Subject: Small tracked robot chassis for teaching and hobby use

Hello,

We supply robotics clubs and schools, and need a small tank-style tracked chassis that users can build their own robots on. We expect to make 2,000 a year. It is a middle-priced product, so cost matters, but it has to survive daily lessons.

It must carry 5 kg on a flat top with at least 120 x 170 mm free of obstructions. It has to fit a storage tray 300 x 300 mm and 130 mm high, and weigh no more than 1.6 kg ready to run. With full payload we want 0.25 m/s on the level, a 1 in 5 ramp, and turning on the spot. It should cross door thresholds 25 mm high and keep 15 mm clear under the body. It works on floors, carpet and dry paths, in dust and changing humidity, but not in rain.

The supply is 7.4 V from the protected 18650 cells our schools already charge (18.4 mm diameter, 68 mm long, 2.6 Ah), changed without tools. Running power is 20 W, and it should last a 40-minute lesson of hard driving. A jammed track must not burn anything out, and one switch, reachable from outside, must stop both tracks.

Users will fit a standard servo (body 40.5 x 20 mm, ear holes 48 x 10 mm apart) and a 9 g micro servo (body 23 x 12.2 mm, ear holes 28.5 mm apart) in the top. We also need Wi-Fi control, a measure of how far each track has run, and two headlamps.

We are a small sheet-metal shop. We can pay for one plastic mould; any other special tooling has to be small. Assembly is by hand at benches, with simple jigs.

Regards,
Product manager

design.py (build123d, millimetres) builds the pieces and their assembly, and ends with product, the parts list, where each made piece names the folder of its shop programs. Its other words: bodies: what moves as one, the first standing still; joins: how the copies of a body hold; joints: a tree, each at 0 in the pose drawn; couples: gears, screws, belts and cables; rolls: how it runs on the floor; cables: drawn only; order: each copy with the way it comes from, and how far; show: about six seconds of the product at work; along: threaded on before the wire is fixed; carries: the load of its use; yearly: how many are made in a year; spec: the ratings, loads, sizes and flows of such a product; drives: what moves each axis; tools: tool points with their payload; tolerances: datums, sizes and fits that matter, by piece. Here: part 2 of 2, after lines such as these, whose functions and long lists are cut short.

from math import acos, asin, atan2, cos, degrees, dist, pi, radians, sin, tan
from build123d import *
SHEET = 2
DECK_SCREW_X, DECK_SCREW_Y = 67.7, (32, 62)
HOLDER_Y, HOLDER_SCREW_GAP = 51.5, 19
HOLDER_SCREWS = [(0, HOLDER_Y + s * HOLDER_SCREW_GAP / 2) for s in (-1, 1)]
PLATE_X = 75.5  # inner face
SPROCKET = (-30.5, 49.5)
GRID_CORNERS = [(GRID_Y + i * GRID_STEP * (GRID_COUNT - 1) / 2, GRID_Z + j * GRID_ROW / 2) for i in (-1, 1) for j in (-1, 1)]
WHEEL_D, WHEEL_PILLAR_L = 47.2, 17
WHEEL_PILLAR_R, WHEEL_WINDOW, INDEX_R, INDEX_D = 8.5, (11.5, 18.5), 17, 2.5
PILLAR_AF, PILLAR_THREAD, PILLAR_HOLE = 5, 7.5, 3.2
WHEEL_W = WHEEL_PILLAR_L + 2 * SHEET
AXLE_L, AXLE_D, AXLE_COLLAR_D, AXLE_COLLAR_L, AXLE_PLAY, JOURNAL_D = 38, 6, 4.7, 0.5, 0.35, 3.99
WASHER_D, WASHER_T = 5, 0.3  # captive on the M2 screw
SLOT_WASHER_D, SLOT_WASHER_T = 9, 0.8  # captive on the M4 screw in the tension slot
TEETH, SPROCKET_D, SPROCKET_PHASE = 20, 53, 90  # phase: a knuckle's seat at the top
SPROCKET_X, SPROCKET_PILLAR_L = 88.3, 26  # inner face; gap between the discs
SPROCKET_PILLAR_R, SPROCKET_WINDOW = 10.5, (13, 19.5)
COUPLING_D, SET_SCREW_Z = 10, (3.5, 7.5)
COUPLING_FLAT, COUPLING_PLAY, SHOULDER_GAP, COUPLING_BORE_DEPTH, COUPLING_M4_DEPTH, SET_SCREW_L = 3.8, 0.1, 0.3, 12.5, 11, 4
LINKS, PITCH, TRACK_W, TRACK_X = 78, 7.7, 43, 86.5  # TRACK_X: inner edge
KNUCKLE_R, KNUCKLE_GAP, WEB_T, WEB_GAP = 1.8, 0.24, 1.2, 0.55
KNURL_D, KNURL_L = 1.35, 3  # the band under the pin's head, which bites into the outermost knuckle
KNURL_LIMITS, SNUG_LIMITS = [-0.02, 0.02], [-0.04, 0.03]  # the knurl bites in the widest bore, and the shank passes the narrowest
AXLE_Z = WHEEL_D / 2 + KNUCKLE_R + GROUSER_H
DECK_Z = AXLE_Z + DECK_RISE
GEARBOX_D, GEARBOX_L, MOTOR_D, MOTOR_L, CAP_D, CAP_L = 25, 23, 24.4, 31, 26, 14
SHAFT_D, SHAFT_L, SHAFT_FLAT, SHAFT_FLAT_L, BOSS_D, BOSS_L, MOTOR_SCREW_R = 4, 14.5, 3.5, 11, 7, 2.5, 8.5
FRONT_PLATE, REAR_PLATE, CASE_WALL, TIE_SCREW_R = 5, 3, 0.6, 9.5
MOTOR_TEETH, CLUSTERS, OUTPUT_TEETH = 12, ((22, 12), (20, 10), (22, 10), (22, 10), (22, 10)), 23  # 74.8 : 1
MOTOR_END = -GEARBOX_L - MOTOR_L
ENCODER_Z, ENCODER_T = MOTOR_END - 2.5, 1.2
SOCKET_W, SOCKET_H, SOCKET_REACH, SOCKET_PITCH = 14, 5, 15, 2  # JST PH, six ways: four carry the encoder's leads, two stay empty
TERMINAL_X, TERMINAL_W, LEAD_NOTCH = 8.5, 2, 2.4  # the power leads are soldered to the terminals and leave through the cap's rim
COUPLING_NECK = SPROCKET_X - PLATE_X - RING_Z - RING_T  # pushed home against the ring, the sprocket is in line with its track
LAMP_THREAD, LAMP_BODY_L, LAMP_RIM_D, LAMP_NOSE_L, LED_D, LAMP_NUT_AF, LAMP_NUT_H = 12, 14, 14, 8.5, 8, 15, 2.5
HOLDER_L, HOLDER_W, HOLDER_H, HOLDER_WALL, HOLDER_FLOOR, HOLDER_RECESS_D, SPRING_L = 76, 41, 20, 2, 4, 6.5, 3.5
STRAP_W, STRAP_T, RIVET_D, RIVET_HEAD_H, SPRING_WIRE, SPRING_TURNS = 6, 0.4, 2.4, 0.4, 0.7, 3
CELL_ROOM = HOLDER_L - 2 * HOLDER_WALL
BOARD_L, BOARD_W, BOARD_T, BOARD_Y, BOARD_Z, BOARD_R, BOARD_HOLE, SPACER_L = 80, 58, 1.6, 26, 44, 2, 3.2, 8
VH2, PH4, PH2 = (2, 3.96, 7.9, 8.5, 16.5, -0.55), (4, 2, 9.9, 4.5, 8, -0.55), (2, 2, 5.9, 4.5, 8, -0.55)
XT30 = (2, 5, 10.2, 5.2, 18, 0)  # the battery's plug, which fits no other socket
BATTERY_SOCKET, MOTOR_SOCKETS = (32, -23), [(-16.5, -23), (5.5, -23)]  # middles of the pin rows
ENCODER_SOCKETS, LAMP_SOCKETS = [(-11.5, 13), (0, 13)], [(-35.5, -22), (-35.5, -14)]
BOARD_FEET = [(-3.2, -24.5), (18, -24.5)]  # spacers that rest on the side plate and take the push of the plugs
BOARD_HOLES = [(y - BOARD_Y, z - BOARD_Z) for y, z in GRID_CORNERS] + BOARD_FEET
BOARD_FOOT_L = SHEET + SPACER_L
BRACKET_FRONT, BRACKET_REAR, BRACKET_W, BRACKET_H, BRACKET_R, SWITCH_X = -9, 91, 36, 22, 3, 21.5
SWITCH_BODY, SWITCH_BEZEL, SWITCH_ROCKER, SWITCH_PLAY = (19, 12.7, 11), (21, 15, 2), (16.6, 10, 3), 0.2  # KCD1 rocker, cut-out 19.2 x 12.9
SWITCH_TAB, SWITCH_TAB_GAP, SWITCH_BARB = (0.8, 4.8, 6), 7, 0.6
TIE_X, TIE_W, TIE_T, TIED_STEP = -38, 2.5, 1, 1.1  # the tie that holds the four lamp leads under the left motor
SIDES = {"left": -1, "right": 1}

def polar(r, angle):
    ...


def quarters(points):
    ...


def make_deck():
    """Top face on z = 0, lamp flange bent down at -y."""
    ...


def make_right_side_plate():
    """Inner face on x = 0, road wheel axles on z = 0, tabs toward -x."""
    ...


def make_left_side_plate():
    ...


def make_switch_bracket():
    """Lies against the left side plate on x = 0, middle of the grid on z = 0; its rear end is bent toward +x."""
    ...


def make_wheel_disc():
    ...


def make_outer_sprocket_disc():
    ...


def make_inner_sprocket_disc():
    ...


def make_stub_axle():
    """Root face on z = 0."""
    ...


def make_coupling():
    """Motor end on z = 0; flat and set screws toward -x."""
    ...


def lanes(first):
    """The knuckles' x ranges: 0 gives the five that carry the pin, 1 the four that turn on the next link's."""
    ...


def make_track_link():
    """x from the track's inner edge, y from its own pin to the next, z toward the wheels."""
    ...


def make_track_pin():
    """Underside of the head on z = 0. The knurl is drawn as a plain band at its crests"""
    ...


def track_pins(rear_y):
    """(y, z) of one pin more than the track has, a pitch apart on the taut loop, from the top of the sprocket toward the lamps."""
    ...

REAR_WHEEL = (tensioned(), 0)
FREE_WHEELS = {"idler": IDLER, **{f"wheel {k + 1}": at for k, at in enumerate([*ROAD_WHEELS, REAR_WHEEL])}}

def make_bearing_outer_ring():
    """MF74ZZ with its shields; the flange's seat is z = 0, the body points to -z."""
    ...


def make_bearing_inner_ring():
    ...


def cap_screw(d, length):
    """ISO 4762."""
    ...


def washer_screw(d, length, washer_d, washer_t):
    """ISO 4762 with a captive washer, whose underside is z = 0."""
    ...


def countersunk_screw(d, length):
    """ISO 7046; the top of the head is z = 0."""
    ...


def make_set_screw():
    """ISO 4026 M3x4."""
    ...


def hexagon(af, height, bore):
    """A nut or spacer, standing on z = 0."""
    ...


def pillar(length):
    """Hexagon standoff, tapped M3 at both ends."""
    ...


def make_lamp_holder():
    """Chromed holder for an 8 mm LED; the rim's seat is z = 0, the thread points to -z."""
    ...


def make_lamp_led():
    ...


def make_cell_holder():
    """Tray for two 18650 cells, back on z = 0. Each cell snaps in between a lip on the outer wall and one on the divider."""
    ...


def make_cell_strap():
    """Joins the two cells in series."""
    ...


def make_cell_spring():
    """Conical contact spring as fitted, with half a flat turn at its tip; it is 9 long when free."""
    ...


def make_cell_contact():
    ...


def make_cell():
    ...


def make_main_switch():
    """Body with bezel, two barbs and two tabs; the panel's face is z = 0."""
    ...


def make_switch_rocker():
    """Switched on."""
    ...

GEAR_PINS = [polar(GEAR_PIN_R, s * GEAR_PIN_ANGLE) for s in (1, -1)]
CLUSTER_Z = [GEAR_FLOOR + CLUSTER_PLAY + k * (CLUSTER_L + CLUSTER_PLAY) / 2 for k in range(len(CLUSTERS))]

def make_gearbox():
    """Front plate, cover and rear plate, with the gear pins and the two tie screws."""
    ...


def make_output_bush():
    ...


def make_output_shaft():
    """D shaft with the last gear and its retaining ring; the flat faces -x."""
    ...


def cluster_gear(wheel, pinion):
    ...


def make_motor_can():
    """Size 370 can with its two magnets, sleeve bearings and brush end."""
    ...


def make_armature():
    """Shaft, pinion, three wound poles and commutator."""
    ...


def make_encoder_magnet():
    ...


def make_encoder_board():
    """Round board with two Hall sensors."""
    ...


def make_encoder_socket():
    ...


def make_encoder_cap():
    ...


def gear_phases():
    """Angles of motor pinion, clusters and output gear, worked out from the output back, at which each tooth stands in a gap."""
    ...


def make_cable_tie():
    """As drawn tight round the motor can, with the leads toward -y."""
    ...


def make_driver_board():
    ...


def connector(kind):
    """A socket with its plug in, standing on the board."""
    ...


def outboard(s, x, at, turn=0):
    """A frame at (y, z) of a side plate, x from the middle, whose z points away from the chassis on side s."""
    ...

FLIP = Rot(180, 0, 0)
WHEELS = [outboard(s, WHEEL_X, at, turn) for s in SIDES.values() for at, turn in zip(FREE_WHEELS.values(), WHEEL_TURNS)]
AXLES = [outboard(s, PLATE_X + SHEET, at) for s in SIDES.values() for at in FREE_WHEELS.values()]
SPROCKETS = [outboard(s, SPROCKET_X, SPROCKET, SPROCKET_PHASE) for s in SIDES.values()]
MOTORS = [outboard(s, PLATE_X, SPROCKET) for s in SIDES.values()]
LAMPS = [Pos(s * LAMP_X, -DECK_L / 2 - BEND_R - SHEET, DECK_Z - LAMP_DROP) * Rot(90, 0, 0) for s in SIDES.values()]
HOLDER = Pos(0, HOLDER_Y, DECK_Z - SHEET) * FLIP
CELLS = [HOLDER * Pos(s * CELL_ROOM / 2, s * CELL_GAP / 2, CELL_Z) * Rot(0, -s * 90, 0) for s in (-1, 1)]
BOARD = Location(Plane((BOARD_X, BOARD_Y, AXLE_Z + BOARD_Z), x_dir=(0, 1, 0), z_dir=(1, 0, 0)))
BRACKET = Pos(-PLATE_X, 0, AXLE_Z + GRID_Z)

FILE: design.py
SWITCH = BRACKET * Pos(SWITCH_X, BRACKET_REAR, 0) * Rot(-90, 0, 0)
TENSION_AXLES = AXLES[len(FREE_WHEELS) - 1::len(FREE_WHEELS)]
DECK_SCREWS = quarters([(DECK_SCREW_X, y) for y in DECK_SCREW_Y])


def pillar_places(r):
    return [Rot(0, 0, 120 * k) * Pos(r, 0, 0) for k in range(3)]


def both_faces(width):
    """Frames on a wheel's two outer faces, z pointing out of each."""
    return [FLIP, Pos(0, 0, width)]


def link_places(s):
    """The same link serves both sides, end for end, so that its window lies outboard."""
    pins = track_pins(REAR_WHEEL[0])[::s]
    return [Location(Plane((s * TRACK_X, a[0], AXLE_Z + a[1]), x_dir=(s, 0, 0), z_dir=(0, s * (a[1] - b[1]), s * (b[0] - a[0])))) for a, b in zip(pins, pins[1:])]


LINK_PLACES = [place for s in SIDES.values() for place in link_places(s)]
SPROCKET_W = SPROCKET_PILLAR_L + 2 * SHEET

if __name__ == "__main__":
    wheel_disc, wheel_pillar, sprocket_pillar, stub_axle = make_wheel_disc(), pillar(WHEEL_PILLAR_L), pillar(SPROCKET_PILLAR_L), make_stub_axle()
    inner_disc, outer_disc, coupling, link, pin = make_inner_sprocket_disc(), make_outer_sprocket_disc(), make_coupling(), make_track_link(), make_track_pin()
    outer_ring, inner_ring, set_screw = make_bearing_outer_ring(), make_bearing_inner_ring(), make_set_screw()
    retaining_screw, tension_screw = washer_screw(2, 5, WASHER_D, WASHER_T), washer_screw(4, 8, SLOT_WASHER_D, SLOT_WASHER_T)
    holder_screw, spacer_screw, board_foot = countersunk_screw(2, 4), countersunk_screw(3, 8), hexagon(PILLAR_AF, BOARD_FOOT_L, 3)
    m3x5, m3x6, m3x8, m4x8, m4x10 = (cap_screw(*size) for size in ((3, 5), (3, 6), (3, 8), (4, 8), (4, 10)))
    m3_nut, lamp_nut, spacer = hexagon(5.5, 2.4, 3), hexagon(LAMP_NUT_AF, LAMP_NUT_H, LAMP_THREAD), hexagon(PILLAR_AF, SPACER_L, 3)
    lamp_holder, lamp_led, cell, cell_spring, cell_contact = make_lamp_holder(), make_lamp_led(), make_cell(), make_cell_spring(), make_cell_contact()
    gearbox, bush, shaft, can, armature = make_gearbox(), make_output_bush(), make_output_shaft(), make_motor_can(), make_armature()
    magnet, encoder, encoder_socket, cap = make_encoder_magnet(), make_encoder_board(), make_encoder_socket(), make_encoder_cap()
    gears = [cluster_gear(*teeth) for teeth in CLUSTERS]
    power_connector, encoder_connector, lamp_connector = connector(VH2), connector(PH4), connector(PH2)
    phases = gear_phases()
    gear_places = [Pos(*GEAR_PINS[k % 2], z) * Rot(0, 0, phases[k + 1]) for k, z in enumerate(CLUSTER_Z)]
    assembly = Compound(children=[
        Pos(0, 0, DECK_Z) * make_deck(),  # Deck-1
        Pos(-PLATE_X, 0, AXLE_Z) * make_left_side_plate(),  # Left side plate-1
        Pos(PLATE_X, 0, AXLE_Z) * make_right_side_plate(),  # Right side plate-1
        *[Pos(x, y, DECK_Z) * m3x8 for x, y in DECK_SCREWS],  # Deck screw
        *[Pos(x, y, DECK_Z - 2 * SHEET) * FLIP * m3_nut for x, y in DECK_SCREWS],  # Deck nut
        *[a * stub_axle for a in AXLES],  # Stub axle
        *[a * Pos(0, 0, -SHEET) * FLIP * m4x8 for a in AXLES if a not in TENSION_AXLES],  # Axle screw
        *[a * Pos(0, 0, -SHEET) * FLIP * tension_screw for a in TENSION_AXLES],  # Tension screw
        *[a * Pos(0, 0, AXLE_L) * retaining_screw for a in AXLES],  # Retaining screw
        *[w * Pos(0, 0, z) * wheel_disc for w in WHEELS for z in (0, WHEEL_W - SHEET)],  # Wheel disc
        *[w * p * Pos(0, 0, SHEET) * wheel_pillar for w in WHEELS for p in pillar_places(WHEEL_PILLAR_R)],  # Wheel pillar
        *[w * f * p * m3x8 for w in WHEELS for f in both_faces(WHEEL_W) for p in pillar_places(WHEEL_PILLAR_R)],  # Wheel screw
        *[w * f * outer_ring for w in WHEELS for f in both_faces(WHEEL_W)],  # Bearing outer ring
        *[w * f * inner_ring for w in WHEELS for f in both_faces(WHEEL_W)],  # Bearing inner ring
        *[w * inner_disc for w in SPROCKETS],  # Inner sprocket disc
        *[w * Pos(0, 0, SPROCKET_W - SHEET) * outer_disc for w in SPROCKETS],  # Outer sprocket disc
        *[w * p * Pos(0, 0, SHEET) * sprocket_pillar for w in SPROCKETS for p in pillar_places(SPROCKET_PILLAR_R)],  # Sprocket pillar
        *[w * f * p * m3x8 for w in SPROCKETS for f in both_faces(SPROCKET_W) for p in pillar_places(SPROCKET_PILLAR_R)],  # Sprocket screw
        *[w * Pos(0, 0, -COUPLING_NECK) * coupling for w in SPROCKETS],  # Coupling
        *[w * Pos(0, 0, SPROCKET_W) * m4x10 for w in SPROCKETS],  # Hub screw
        *[w * Pos(SHAFT_D / 2 - SHAFT_FLAT - SET_SCREW_L, 0, z - COUPLING_NECK) * Rot(0, -90, 0) * set_screw for w in SPROCKETS for z in SET_SCREW_Z],  # Set screw
        *[p * link for p in LINK_PLACES],  # Track link
        *[p * Pos(TRACK_W, 0, 0) * Rot(0, 90, 0) * pin for p in LINK_PLACES],  # Track pin
        *[m * gearbox for m in MOTORS],  # Gearbox
        *[m * bush for m in MOTORS],  # Output bush
        *[m * Rot(0, 0, phases[-1]) * shaft for m in MOTORS],  # Output shaft
        *[m * gear_places[0] * gears[0] for m in MOTORS],  # First cluster gear
        *[m * gear_places[1] * gears[1] for m in MOTORS],  # Second cluster gear
        *[m * gear_places[2] * gears[2] for m in MOTORS],  # Third cluster gear
        *[m * gear_places[3] * gears[3] for m in MOTORS],  # Fourth cluster gear
        *[m * gear_places[4] * gears[4] for m in MOTORS],  # Fifth cluster gear
        *[m * can for m in MOTORS],  # Motor can
        *[m * Rot(0, 0, phases[0]) * armature for m in MOTORS],  # Armature
        *[m * magnet for m in MOTORS],  # Encoder magnet
        *[m * encoder for m in MOTORS],  # Encoder board
        *[m * encoder_socket for m in MOTORS],  # Encoder socket
        *[m * cap for m in MOTORS],  # Encoder cap
        *[m * Pos(x, 0, SHEET) * m3x6 for m in MOTORS for x in (-MOTOR_SCREW_R, MOTOR_SCREW_R)],  # Motor screw
        *[p * lamp_holder for p in LAMPS],  # Lamp holder
        *[p * lamp_led for p in LAMPS],  # Lamp LED
        *[p * Pos(0, 0, -SHEET) * FLIP * lamp_nut for p in LAMPS],  # Lamp nut
        HOLDER * make_cell_holder(),  # Cell holder-1
        *[HOLDER * Pos(0, s * HOLDER_SCREW_GAP / 2, HOLDER_WALL) * holder_screw for s in (-1, 1)],  # Holder screw
        HOLDER * make_cell_strap(),  # Cell strap-1
        *[c * cell_spring for c in CELLS],  # Cell spring
        *[c * Pos(0, 0, SPRING_L) * cell for c in CELLS],  # Cell
        *[c * Pos(0, 0, CELL_ROOM) * FLIP * cell_contact for c in CELLS],  # Cell contact
        BOARD * make_driver_board(),  # Driver board-1
        BOARD * Pos(*BATTERY_SOCKET, BOARD_T) * connector(XT30),  # Battery connector-1
        *[BOARD * Pos(*at, BOARD_T) * power_connector for at in MOTOR_SOCKETS],  # Power connector
        *[BOARD * Pos(*at, BOARD_T) * encoder_connector for at in ENCODER_SOCKETS],  # Encoder connector
        *[BOARD * Pos(*at, BOARD_T) * lamp_connector for at in LAMP_SOCKETS],  # Lamp connector
        *[BOARD * Pos(x, y, -SPACER_L) * spacer for x, y in BOARD_HOLES if (x, y) not in BOARD_FEET],  # Board spacer
        *[BOARD * Pos(x, y, -BOARD_FOOT_L) * board_foot for x, y in BOARD_FEET],  # Board foot
        *[BOARD * Pos(x, y, BOARD_T) * m3x5 for x, y in BOARD_HOLES],  # Board screw
        *[outboard(-1, PLATE_X + SHEET, at) * spacer_screw for at in GRID_CORNERS],  # Spacer screw
        BRACKET * make_switch_bracket(),  # Switch bracket-1
        SWITCH * make_main_switch(),  # Main switch-1
        SWITCH * make_switch_rocker(),  # Switch rocker-1
        outboard(-1, -TIE_X, SPROCKET) * make_cable_tie(),  # Cable tie-1
    ])

# ================================================================ product
def copies(name, count, unit=0):
    """The names of the copies that belong to one wheel, side or motor."""
    return [f"{name}-{unit * count + k + 1}" for k in range(count)]


def thread(d, pitch, z0, z1, at=(0, 0), male=False):
    return {"male": male, "d": d, "pitch": pitch, "from": [*at, z0], "to": [*at, z1]}


def point(place, *at):
    return [round(v, 3) for v in (place * Pos(*at)).position]


def direction(place, *way):
    return [round(v, 4) for v in (place * Pos(*way)).position - place.position]


GOLD, STEEL, BLACK = "#f2c21b anodised aluminium", "stainless steel", "#1c1c1e plastic"
GEARMOTOR = "25 mm spur gearbox motor 9 V 150 rpm 75:1 with Hall encoder"
GEARS = [f"{place} cluster gear" for place in ("First", "Second", "Third", "Fourth", "Fifth")]
BEARING, LAMP, TRAY = "flanged ball bearing MF74ZZ 4 x 7 x 2.5", "8 mm white LED lamp 3 V 20 mA in a chromed M12 holder", "holder for two 18650 cells in series, with springs and leads"
ROCKER = "snap-in rocker switch KCD1, on-off, 12 V DC 10 A"
pieces = {
    "Deck": {"folder": "deck", "material": "aluminium 5052-H32", "finish": GOLD, "threads": [thread(2, 0.4, 0, -SHEET, at) for at in HOLDER_SCREWS]},
    "Left side plate": {"folder": "left_side_plate", "material": "aluminium 5052-H32", "finish": GOLD},
    "Right side plate": {"folder": "right_side_plate", "material": "aluminium 5052-H32", "finish": GOLD},
    "Wheel disc": {"folder": "wheel_disc", "material": "aluminium 5052-H32", "finish": GOLD},
    "Inner sprocket disc": {"folder": "inner_sprocket_disc", "material": "aluminium 5052-H32", "finish": GOLD},
    "Outer sprocket disc": {"folder": "outer_sprocket_disc", "material": "aluminium 5052-H32", "finish": GOLD},
    "Switch bracket": {"folder": "switch_bracket", "material": "aluminium 5052-H32", "finish": GOLD},
    "Stub axle": {"folder": "stub_axle", "material": "stainless steel 303", "finish": STEEL},
    "Coupling": {"folder": "coupling", "material": "aluminium 6061-T6", "finish": "aluminium"},
    "Track link": {"folder": "track_link", "material": "PA6", "finish": BLACK},
    "Track pin": {"folder": "track_pin", "material": "stainless steel 304", "finish": STEEL},
    "Driver board": {"folder": "driver_board", "material": "FR4", "finish": "black plastic"},
    **{name: {"bought": size, "finish": STEEL} for name, size in {
        "Deck screw": "ISO4762 M3x8", "Deck nut": "ISO4032 M3", "Axle screw": "ISO4762 M4x8", "Wheel screw": "ISO4762 M3x8",
        "Sprocket screw": "ISO4762 M3x8", "Hub screw": "ISO4762 M4x10", "Motor screw": "ISO4762 M3x6", "Board screw": "ISO4762 M3x5"}.items()},
    "Retaining screw": {"bought": "socket cap screw M2x5 with captive washer", "material": "steel", "finish": STEEL, "grams": 0.3, "threads": [thread(2, 0.4, 0, WASHER_T - 5, male=True)]},
    "Tension screw": {"bought": "socket cap screw M4x8 with captive washer", "material": "steel", "finish": STEEL, "grams": 1.8, "threads": [thread(4, 0.7, 0, SLOT_WASHER_T - 8, male=True)]},
    "Holder screw": {"bought": "countersunk screw ISO 7046 M2x4", "material": "steel", "finish": STEEL, "grams": 0.12, "threads": [thread(2, 0.4, -1, -4, male=True)]},
    "Spacer screw": {"bought": "countersunk screw ISO 7046 M3x8", "material": "steel", "finish": STEEL, "grams": 0.47, "threads": [thread(3, 0.5, -1.3, -8, male=True)]},
    "Set screw": {"bought": "ISO4026 M3x4", "finish": "blackened steel"},
    "Cable tie": {"bought": "cable tie 100 x 2.5", "material": "PA6", "finish": "white plastic", "grams": 0.3},
    "Board spacer": {"bought": "hexagon spacer M3 x 8, tapped through", "material": "brass", "finish": "brass", "grams": 1, "threads": [thread(3, 0.5, 0, SPACER_L)]},
    "Board foot": {"bought": "hexagon spacer M3 x 10, tapped through", "material": "brass", "finish": "brass", "grams": 1.3, "threads": [thread(3, 0.5, 0, BOARD_FOOT_L)]},
    **{name: {"bought": f"hexagon spacer M3 x {length}, tapped at both ends", "material": "brass", "finish": "brass", "grams": grams,
              "threads": [thread(3, 0.5, 0, PILLAR_THREAD), thread(3, 0.5, length, length - PILLAR_THREAD)]}
       for name, length, grams in (("Wheel pillar", WHEEL_PILLAR_L, 2.1), ("Sprocket pillar", SPROCKET_PILLAR_L, 3.4))},
    "Bearing outer ring": {"bought": BEARING, "material": "steel", "finish": "steel", "grams": 0.3},
    "Bearing inner ring": {"bought": BEARING, "material": "steel", "finish": "steel", "grams": 0.1},
    "Gearbox": {"bought": GEARMOTOR, "material": "steel", "finish": "zinc steel", "grams": 28, "threads": [thread(3, 0.5, 0, -FRONT_PLATE, (x, 0)) for x in (-MOTOR_SCREW_R, MOTOR_SCREW_R)]},
    "Output bush": {"bought": GEARMOTOR, "material": "bronze", "finish": "bronze", "grams": 1.5},
    "Output shaft": {"bought": GEARMOTOR, "material": "steel", "finish": "steel", "grams": 3},
    **{name: {"bought": GEARMOTOR, "material": "steel", "finish": "steel", "grams": 0.8} for name in GEARS},
    "Motor can": {"bought": GEARMOTOR, "material": "steel", "finish": "zinc steel", "grams": 36},
    "Armature": {"bought": GEARMOTOR, "material": "steel", "finish": "copper", "grams": 20},
    "Encoder magnet": {"bought": GEARMOTOR, "material": "ferrite", "finish": "dark grey plastic", "grams": 1.5},
    "Encoder board": {"bought": GEARMOTOR, "material": "FR4", "finish": "green plastic", "grams": 1.5},
    "Encoder socket": {"bought": GEARMOTOR, "material": "PA6", "finish": "white plastic", "grams": 0.8},
    "Encoder cap": {"bought": GEARMOTOR, "material": "ABS", "finish": BLACK, "grams": 2.5},
    "Lamp holder": {"bought": LAMP, "material": "brass", "finish": "chrome", "grams": 6, "threads": [thread(LAMP_THREAD, 0.75, 0, -LAMP_BODY_L, male=True)]},
    "Lamp LED": {"bought": LAMP, "material": "epoxy", "finish": "clear", "grams": 0.7},
    "Lamp nut": {"bought": "thin nylon panel nut M12 x 0.75", "material": "PA6", "finish": "white plastic", "grams": 0.3, "threads": [thread(LAMP_THREAD, 0.75, 0, LAMP_NUT_H)]},
    "Cell holder": {"bought": TRAY, "material": "PP", "finish": BLACK, "grams": 18},
    "Cell spring": {"bought": TRAY, "material": "spring steel", "finish": "nickel", "grams": 0.45},
    "Cell contact": {"bought": TRAY, "material": "steel", "finish": "nickel", "grams": 0.3},
    "Cell strap": {"bought": TRAY, "material": "steel", "finish": "nickel", "grams": 0.4},
    "Main switch": {"bought": ROCKER, "material": "PA6", "finish": BLACK, "grams": 3.5},
    "Switch rocker": {"bought": ROCKER, "material": "PA6", "finish": "#c0281e plastic", "grams": 0.5},
    # Each socket is drawn as one piece with its plug, though only the socket is soldered and the plug pulls out
    "Battery connector": {"bought": "XT30 socket and plug, 2 ways, 15 A", "material": "PA6", "finish": "yellow plastic", "grams": 2},
    "Power connector": {"bought": "JST VH socket and plug, 2 ways, 10 A", "material": "PA6", "finish": "white plastic", "grams": 1.3},
    "Encoder connector": {"bought": "JST PH socket and plug, 4 ways, 2 A", "material": "PA6", "finish": "white plastic", "grams": 0.5},
    "Lamp connector": {"bought": "JST PH socket and plug, 2 ways, 2 A", "material": "PA6", "finish": "white plastic", "grams": 0.3},
    "Cell": {"bought": "protected lithium cell 18650, 3.7 V 2.6 Ah 10 A", "material": "steel", "finish": "blue plastic", "grams": 46},
}

# The gearmotor gives 0.93 N m and 150 rpm at its 9 V; the drives are rated at what it gives on 8.4 V, two full cells, before the losses in fuses and bridges.
SUPPLY_SHARE = 8.4 / 9

# Each track is a chain of links that hinge on their pins and travel with the sprocket, which turns the five free wheels through it.
bodies, joints, couples, joins, drives = {"frame": ["Deck-1"]}, [], [], [], []
for i, (side, s) in enumerate(SIDES.items()):
    sprocket = f"{side} sprocket"
    bodies[sprocket] = [c for name, count in (("Inner sprocket disc", 1), ("Outer sprocket disc", 1), ("Sprocket pillar", 3), ("Sprocket screw", 6), ("Coupling", 1), ("Hub screw", 1), ("Set screw", 2), ("Output shaft", 1)) for c in copies(name, count, i)]
    joints.append({"name": sprocket, "type": "hinge", "on": "frame", "moves": sprocket, "at": point(MOTORS[i], 0, 0, 0), "axis": [1, 0, 0]})
    drives.append({"joint": sprocket, "by": [f"Gearbox-{i + 1}", f"Output shaft-{i + 1}"], "rated": 0.29, "peak": round(0.93 * SUPPLY_SHARE, 2), "speed": round(900 * SUPPLY_SHARE), "brake": False})
    # The gear train, from the output back to the motor
    train = [f"Armature-{i + 1}", *(f"{name}-{i + 1}" for name in GEARS), f"Output shaft-{i + 1}"]
    names = [f"{side} rotor", *(f"{side} gear {k + 1}" for k in range(len(CLUSTERS))), sprocket]
    for k, (pinion, wheel) in reversed(list(enumerate(zip([MOTOR_TEETH, *(p for _, p in CLUSTERS)], [*(w for w, _ in CLUSTERS), OUTPUT_TEETH])))):
        bodies[names[k]] = [train[k]] if k else [train[k], f"Encoder magnet-{i + 1}"]
        joints.append({"name": names[k], "type": "hinge", "on": "frame", "moves": names[k], "at": point(MOTORS[i], *GEAR_PINS[(k - 1) % 2], CLUSTER_Z[k - 1]) if k else point(MOTORS[i], 0, 0, -GEARBOX_L), "axis": [1, 0, 0]})
        couples.append({"follows": names[k], "drive": names[k + 1], "ratio": -wheel / pinion, "between": [train[k], train[k + 1]], "unit": True})
    for k, name in enumerate(FREE_WHEELS):
        n, wheel = i * len(FREE_WHEELS) + k, f"{side} {name}"
        bodies[wheel] = [c for piece, count in (("Wheel disc", 2), ("Wheel pillar", 3), ("Wheel screw", 6), ("Bearing outer ring", 2)) for c in copies(piece, count, n)]
        joints.append({"name": wheel, "type": "hinge", "on": "frame", "moves": wheel, "at": point(WHEELS[n], 0, 0, WHEEL_W / 2), "axis": [1, 0, 0]})
        joins += [[ring, disc, "press"] for ring, disc in zip(copies("Bearing outer ring", 2, n), copies("Wheel disc", 2, n))]
    joins += [[p, l, "press"] for p, l in zip(copies("Track pin", LINKS, i), copies("Track link", LINKS, i))]
CONNECTORS = ["Battery connector-1", *copies("Power connector", 2), *copies("Encoder connector", 2), *copies("Lamp connector", 2)]
joins += [[c, "Cell holder-1", "snap"] for c in copies("Cell", 2)] + [[c, "Driver board-1", "solder"] for c in CONNECTORS]
joins += [["Main switch-1", "Switch bracket-1", "snap"], ["Cable tie-1", "Motor can-1", "tie"]]

# ---------------------------------------------------------------- order of assembly
# Every screw into metal goes in with medium thread locker.
UP, DOWN = [0, 0, 1], [0, 0, -1]
CLOSING_LINK = {1: LINKS - 8, -1: 7}


def put(names, way=None, travel=30):
    return {"put": names, **({"from": way, "travel": travel} if way else {})}


order = [put(["Deck-1"]), *(put([f"Lamp holder-{k}", f"Lamp LED-{k}"], [0, -1, 0]) for k in (1, 2)), put(copies("Lamp nut", 2), [0, 1, 0], 20)]
for i, (side, s) in enumerate(SIDES.items()):
    out, inward = [s, 0, 0], [-s, 0, 0]
    motor = [c for name, piece in pieces.items() if piece.get("bought") == GEARMOTOR for c in copies(name, 1, i)]
    steps = [put([f"{side.capitalize()} side plate-1"]), put(motor, inward), put(copies("Motor screw", 2, i), out)]
    if side == "left":
        steps += [put(["Switch bracket-1"], inward), put(copies("Board spacer", 4), inward), put(copies("Spacer screw", 4), out)]
    for k, name in enumerate(FREE_WHEELS):
        n = i * len(FREE_WHEELS) + k
        discs, outer, inner = (copies(piece, 2, n) for piece in ("Wheel disc", "Bearing outer ring", "Bearing inner ring"))
        # The outer disc is screwed down last, when the axle has lined up the two bearings.
        order.append({"group": f"{side} {name} outer disc", "steps": [put(discs[1:]), put([outer[1], inner[1]], out)]})
        order.append({"group": f"{side} {name}", "steps": [
            put(discs[:1]), put([outer[0], inner[0]], inward), put(copies("Wheel pillar", 3, n), out), put(copies("Wheel screw", 3, 2 * n), inward), put([f"Stub axle-{n + 1}"], inward, 40),
            put([f"@{side} {name} outer disc"], out), put(copies("Wheel screw", 3, 2 * n + 1), out), put([f"Retaining screw-{n + 1}"], out)]})
        screw = f"Tension screw-{i + 1}" if FREE_WHEELS[name] == REAR_WHEEL else f"Axle screw-{n - i + 1}"
        steps += [put([f"@{side} {name}"], out), put([screw], inward, 12)]
    order.append({"group": f"{side} sprocket", "steps": [
        put([f"Coupling-{i + 1}"]), put([f"Inner sprocket disc-{i + 1}"], out, 40), put(copies("Sprocket pillar", 3, i), out, 40), put(copies("Sprocket screw", 3, 2 * i), inward),
        put([f"Outer sprocket disc-{i + 1}"], out), put(copies("Sprocket screw", 3, 2 * i + 1), out), put([f"Hub screw-{i + 1}"], out)]})
    steps += [put([f"@{side} sprocket"], out, 50), put(copies("Set screw", 2, i), DOWN, 8)]
    mine = [k + 1 for k, (x, _) in enumerate(DECK_SCREWS) if x * s > 0]
    order += [{"group": f"{side} side", "steps": steps}, put([f"@{side} side"], DOWN, 40), put([f"Deck screw-{k}" for k in mine], UP), put([f"Deck nut-{k}" for k in mine], DOWN, 8)]
    if side == "left":
        order += [{"group": "board", "steps": [put(["Driver board-1"]), put(CONNECTORS, inward), put(copies("Board foot", 2), out), put(copies("Board screw", 2, 2), inward)]},
                  put(["@board"], inward), put(copies("Board screw", 4), inward), put(["Main switch-1", "Switch rocker-1"], [0, 1, 0]), {"put": ["Cable tie-1"], "in_place": "tied"}]
order += [put(["Cell holder-1", "Cell strap-1", *copies("Cell spring", 2), *copies("Cell contact", 2)], DOWN), put(copies("Holder screw", 2), DOWN)]
for i, s in enumerate(SIDES.values()):
    # A track is pinned flat in a jig, wrapped round its wheels and closed with one pin; the last wheel is then drawn back until it is just taut.
    ring = [(CLOSING_LINK[s] + 1 + k) % LINKS + i * LINKS for k in range(LINKS)]
    for n in ring[:-1]:
        order.append(put([f"Track link-{n + 1}"], direction(LINK_PLACES[n], 0, 0, -1), 12))
    last, swing = LINK_PLACES[ring[-1]], 40
    order.append({"put": [f"Track link-{ring[-1] + 1}"], "turn": {"at": point(last, 0, 0, 0), "axis": [s, 0, 0], "angle": swing},
                  "path": [[4.5 * v for v in direction(last, 0, *polar(1, swing))], [s * 50, 0, 0]]})
    order.append(put(copies("Track pin", LINKS, i), [s, 0, 0], 50))
order += [put([c], DOWN) for c in copies("Cell", 2)]


# ---------------------------------------------------------------- leads
POWER_LEAD, SIGNAL_LEAD, BATTERY_LEAD, LEAD_BEND = 1.4, 1, 1.8, 3.6  # AWG 22, 26 and 18; bend radius in diameters
LOOM_X, LOOM_Z, LOOM_STEP = -41, 53, 1.6  # the motor leads' lanes


def lead(d, colour, *corners):
    """A wire along straight runs, with a round bend at each corner."""
    corners = [Vector(c) for c in corners]
    ways = [(b - a).normalized() for a, b in zip(corners, corners[1:])]
    through = [(corners[0], ways[0])]
    for corner, before, after in zip(corners[1:], ways, ways[1:]):
        back = LEAD_BEND * d * tan(radians(before.get_angle(after)) / 2)
        through += [(corner - before * back, before), (corner + after * back, after)]
    through.append((corners[-1], ways[-1]))
    return {"d": d, "finish": f"{colour} plastic", "through": [["frame", [round(v, 2) for v in p], [round(v, 3) for v in w]] for p, w in through]}


def plug_mouths(at, kind):
    ways, pitch, _, _, height, _ = kind
    return [point(BOARD, at[0] + (k - (ways - 1) / 2) * pitch, at[1], BOARD_T + height) for k in range(ways)]


# Rails
#   Battery: two protected 18650 cells in series, 7.4 V (8.4 full), 2.7 A at rated load. Red AWG 18 through the main switch to J1, black AWG 18 straight to J1.
#     The main switch (10 A) is the stop: it breaks the battery's lead, and so cuts both drives.
#   Drive: 7.4 V behind the resettable fuse F1 (holds 3.3 A, trips at 5.5 A) and Q1, which blocks cells that lie the wrong way round.
#   Logic: 3.3 V, 0.3 A, from the regulator U4, for the Wi-Fi controller U1 and both encoders.
# Loads
#   Left and right motor, 1.2 A rated and 4.2 A stalled on full cells: MOSFET bridges Q2 to Q9 (6.7 A), worked by U2 and U3 with a dead time at every gate.
#     F2 and F3 (hold 1.5 A, trip at 3 A) cut a stalled motor off within seconds. Red and black AWG 22 from J2 and J3 (10 A), soldered to the motors' terminals.
#     No brakes; pull-downs keep both motors shorted while the controller starts.
#   Left and right Hall encoder: four AWG 26 leads each (3.3 V, A, B, ground) from J4 and J5 to U1.
#     Both lead sets are alike: pins 1 to 4 go to ways 2 to 5 of the motor's socket. As the motors face apart, the right encoder counts the other way.
#   Left and right lamp, 20 mA: from the drive rail through 270 ohm; two AWG 26 leads each from J6 and J7, tied to the left motor.
cables = []
for i, s in enumerate(SIDES.values()):
    power, signals = plug_mouths(MOTOR_SOCKETS[i], VH2), plug_mouths(ENCODER_SOCKETS[i], PH4)
    terminals = [point(MOTORS[i], s * k * TERMINAL_X, -TERMINAL_W / 2, MOTOR_END - LEAD_NOTCH / 2) for k in (-1, 1)]
    ways = [point(MOTORS[i], (1.5 - k) * SOCKET_PITCH, -SOCKET_REACH, ENCODER_Z - ENCODER_T - SOCKET_H / 2) for k in range(4)]
    front_to_rear = [*zip(terminals, power, ("red", "black")), *sorted(zip(ways, signals, ("blue", "green", "yellow", "white")))]
    for k, ((x, y, z), end, colour) in enumerate(front_to_rear):
        run, low = LOOM_X + (6 * i + k) * LOOM_STEP, LOOM_Z - (2 * i + (k < 2)) * LOOM_STEP
        cables.append(lead(POWER_LEAD if k < 2 else SIGNAL_LEAD, colour, (x, y, z), (x, y, low), (run, y, low), (run, -10, low), (run, end[1], end[2]), end))
plus, minus = (Vector(point(cell, 0, 0, along)) for cell, along in zip(CELLS[::-1], (CELL_ROOM + HOLDER_WALL + RIVET_HEAD_H, -HOLDER_WALL - RIVET_HEAD_H)))
feed, outlet = (Vector(point(SWITCH, k * SWITCH_TAB_GAP / 2, 0, -SWITCH_BODY[2] - SWITCH_TAB[2])) for k in (1, -1))
plug_minus, plug_plus = (Vector(mouth) for mouth in plug_mouths(BATTERY_SOCKET, XT30))
cables += [
    lead(BATTERY_LEAD, "red", plus, (feed.X, plus.Y, plus.Z), feed - (0, 12, 0), feed),
    lead(BATTERY_LEAD, "red", outlet, outlet - (0, 8, 0), outlet - (0, 8, 14), plug_plus + (8, 0, 13), plug_plus + (8, 0, 0), plug_plus),
    lead(BATTERY_LEAD, "black", minus, minus - (7, 0, 0), minus - (7, 0, 18), plug_minus + (8, 0, 18), plug_minus + (8, 0, 0), plug_minus)]
TIED_Z = AXLE_Z + SPROCKET[1] - MOTOR_D / 2 - TIED_STEP / 2
for i, (lamp, socket) in enumerate(zip(LAMPS, LAMP_SOCKETS)):
    for k, (end, colour) in enumerate(zip(plug_mouths(socket, PH2), ("red", "black"))):
        x, y, z = point(lamp, 0, (k - 0.5) * 2.5, -LAMP_BODY_L)
        lane = (2 * i + k - 1.5) * TIED_STEP
        enter, tied, leave = TIE_X + 11 + 1.3 * lane, SPROCKET[0] + lane, TIE_X - 11 + 1.3 * lane
        across = [(x, y + 13, z), (x - 22, y - 3, z), (-21, y - 1, z), (-21, y + 14, z)] if i else [(x, y + 6, z)]
        cables.append(lead(SIGNAL_LEAD, colour, (x, y, z), *across, (enter, SPROCKET[0] - 16, TIED_Z), (enter, tied, TIED_Z), (leave, tied, TIED_Z), (leave, end[1], end[2]), end))


def drive_to(run, seconds):
    move = {"roll": run}
    for side in SIDES:
        move[f"{side} sprocket"] = round(360 * run / (TEETH * PITCH), 1)
        move.update({f"{side} {name}": round(degrees(run / (WHEEL_D / 2 + KNUCKLE_R)), 1) for name in FREE_WHEELS})
    return {"move": move, "seconds": seconds}


product = {
    "name": "Tracked aluminium robot chassis", "yearly": 2000,
    "pieces": pieces, "bodies": bodies, "joins": joins, "joints": joints, "couples": couples, "drives": drives, "cables": cables, "order": order,
    "rolls": {"along": [0, -1, 0], "wheels": []},
    "tools": [{"on": "Deck-1", "at": [0, 0, DECK_Z], "payload_kg": 5}],
    "carries": [{"on": ["Deck-1"], "newtons": 49}],
    "tolerances": {"Track link": {"features": [{"at": [(a + b) / 2, 0, 0], "size": SNUG_LIMITS} for a, b in lanes(0)]},
                   "Track pin": {"features": [{"at": [KNURL_D / 2, 0, -KNURL_L / 2], "size": KNURL_LIMITS}]}},
    "spec": {"size": [260, 268, 116], "grams": 1400, "volts": 7.4, "watts": 20},
    "show": [{"light": True, "seconds": 0.4}, drive_to(300, 1.8), drive_to(-150, 2.6), drive_to(0, 1.2)],
}
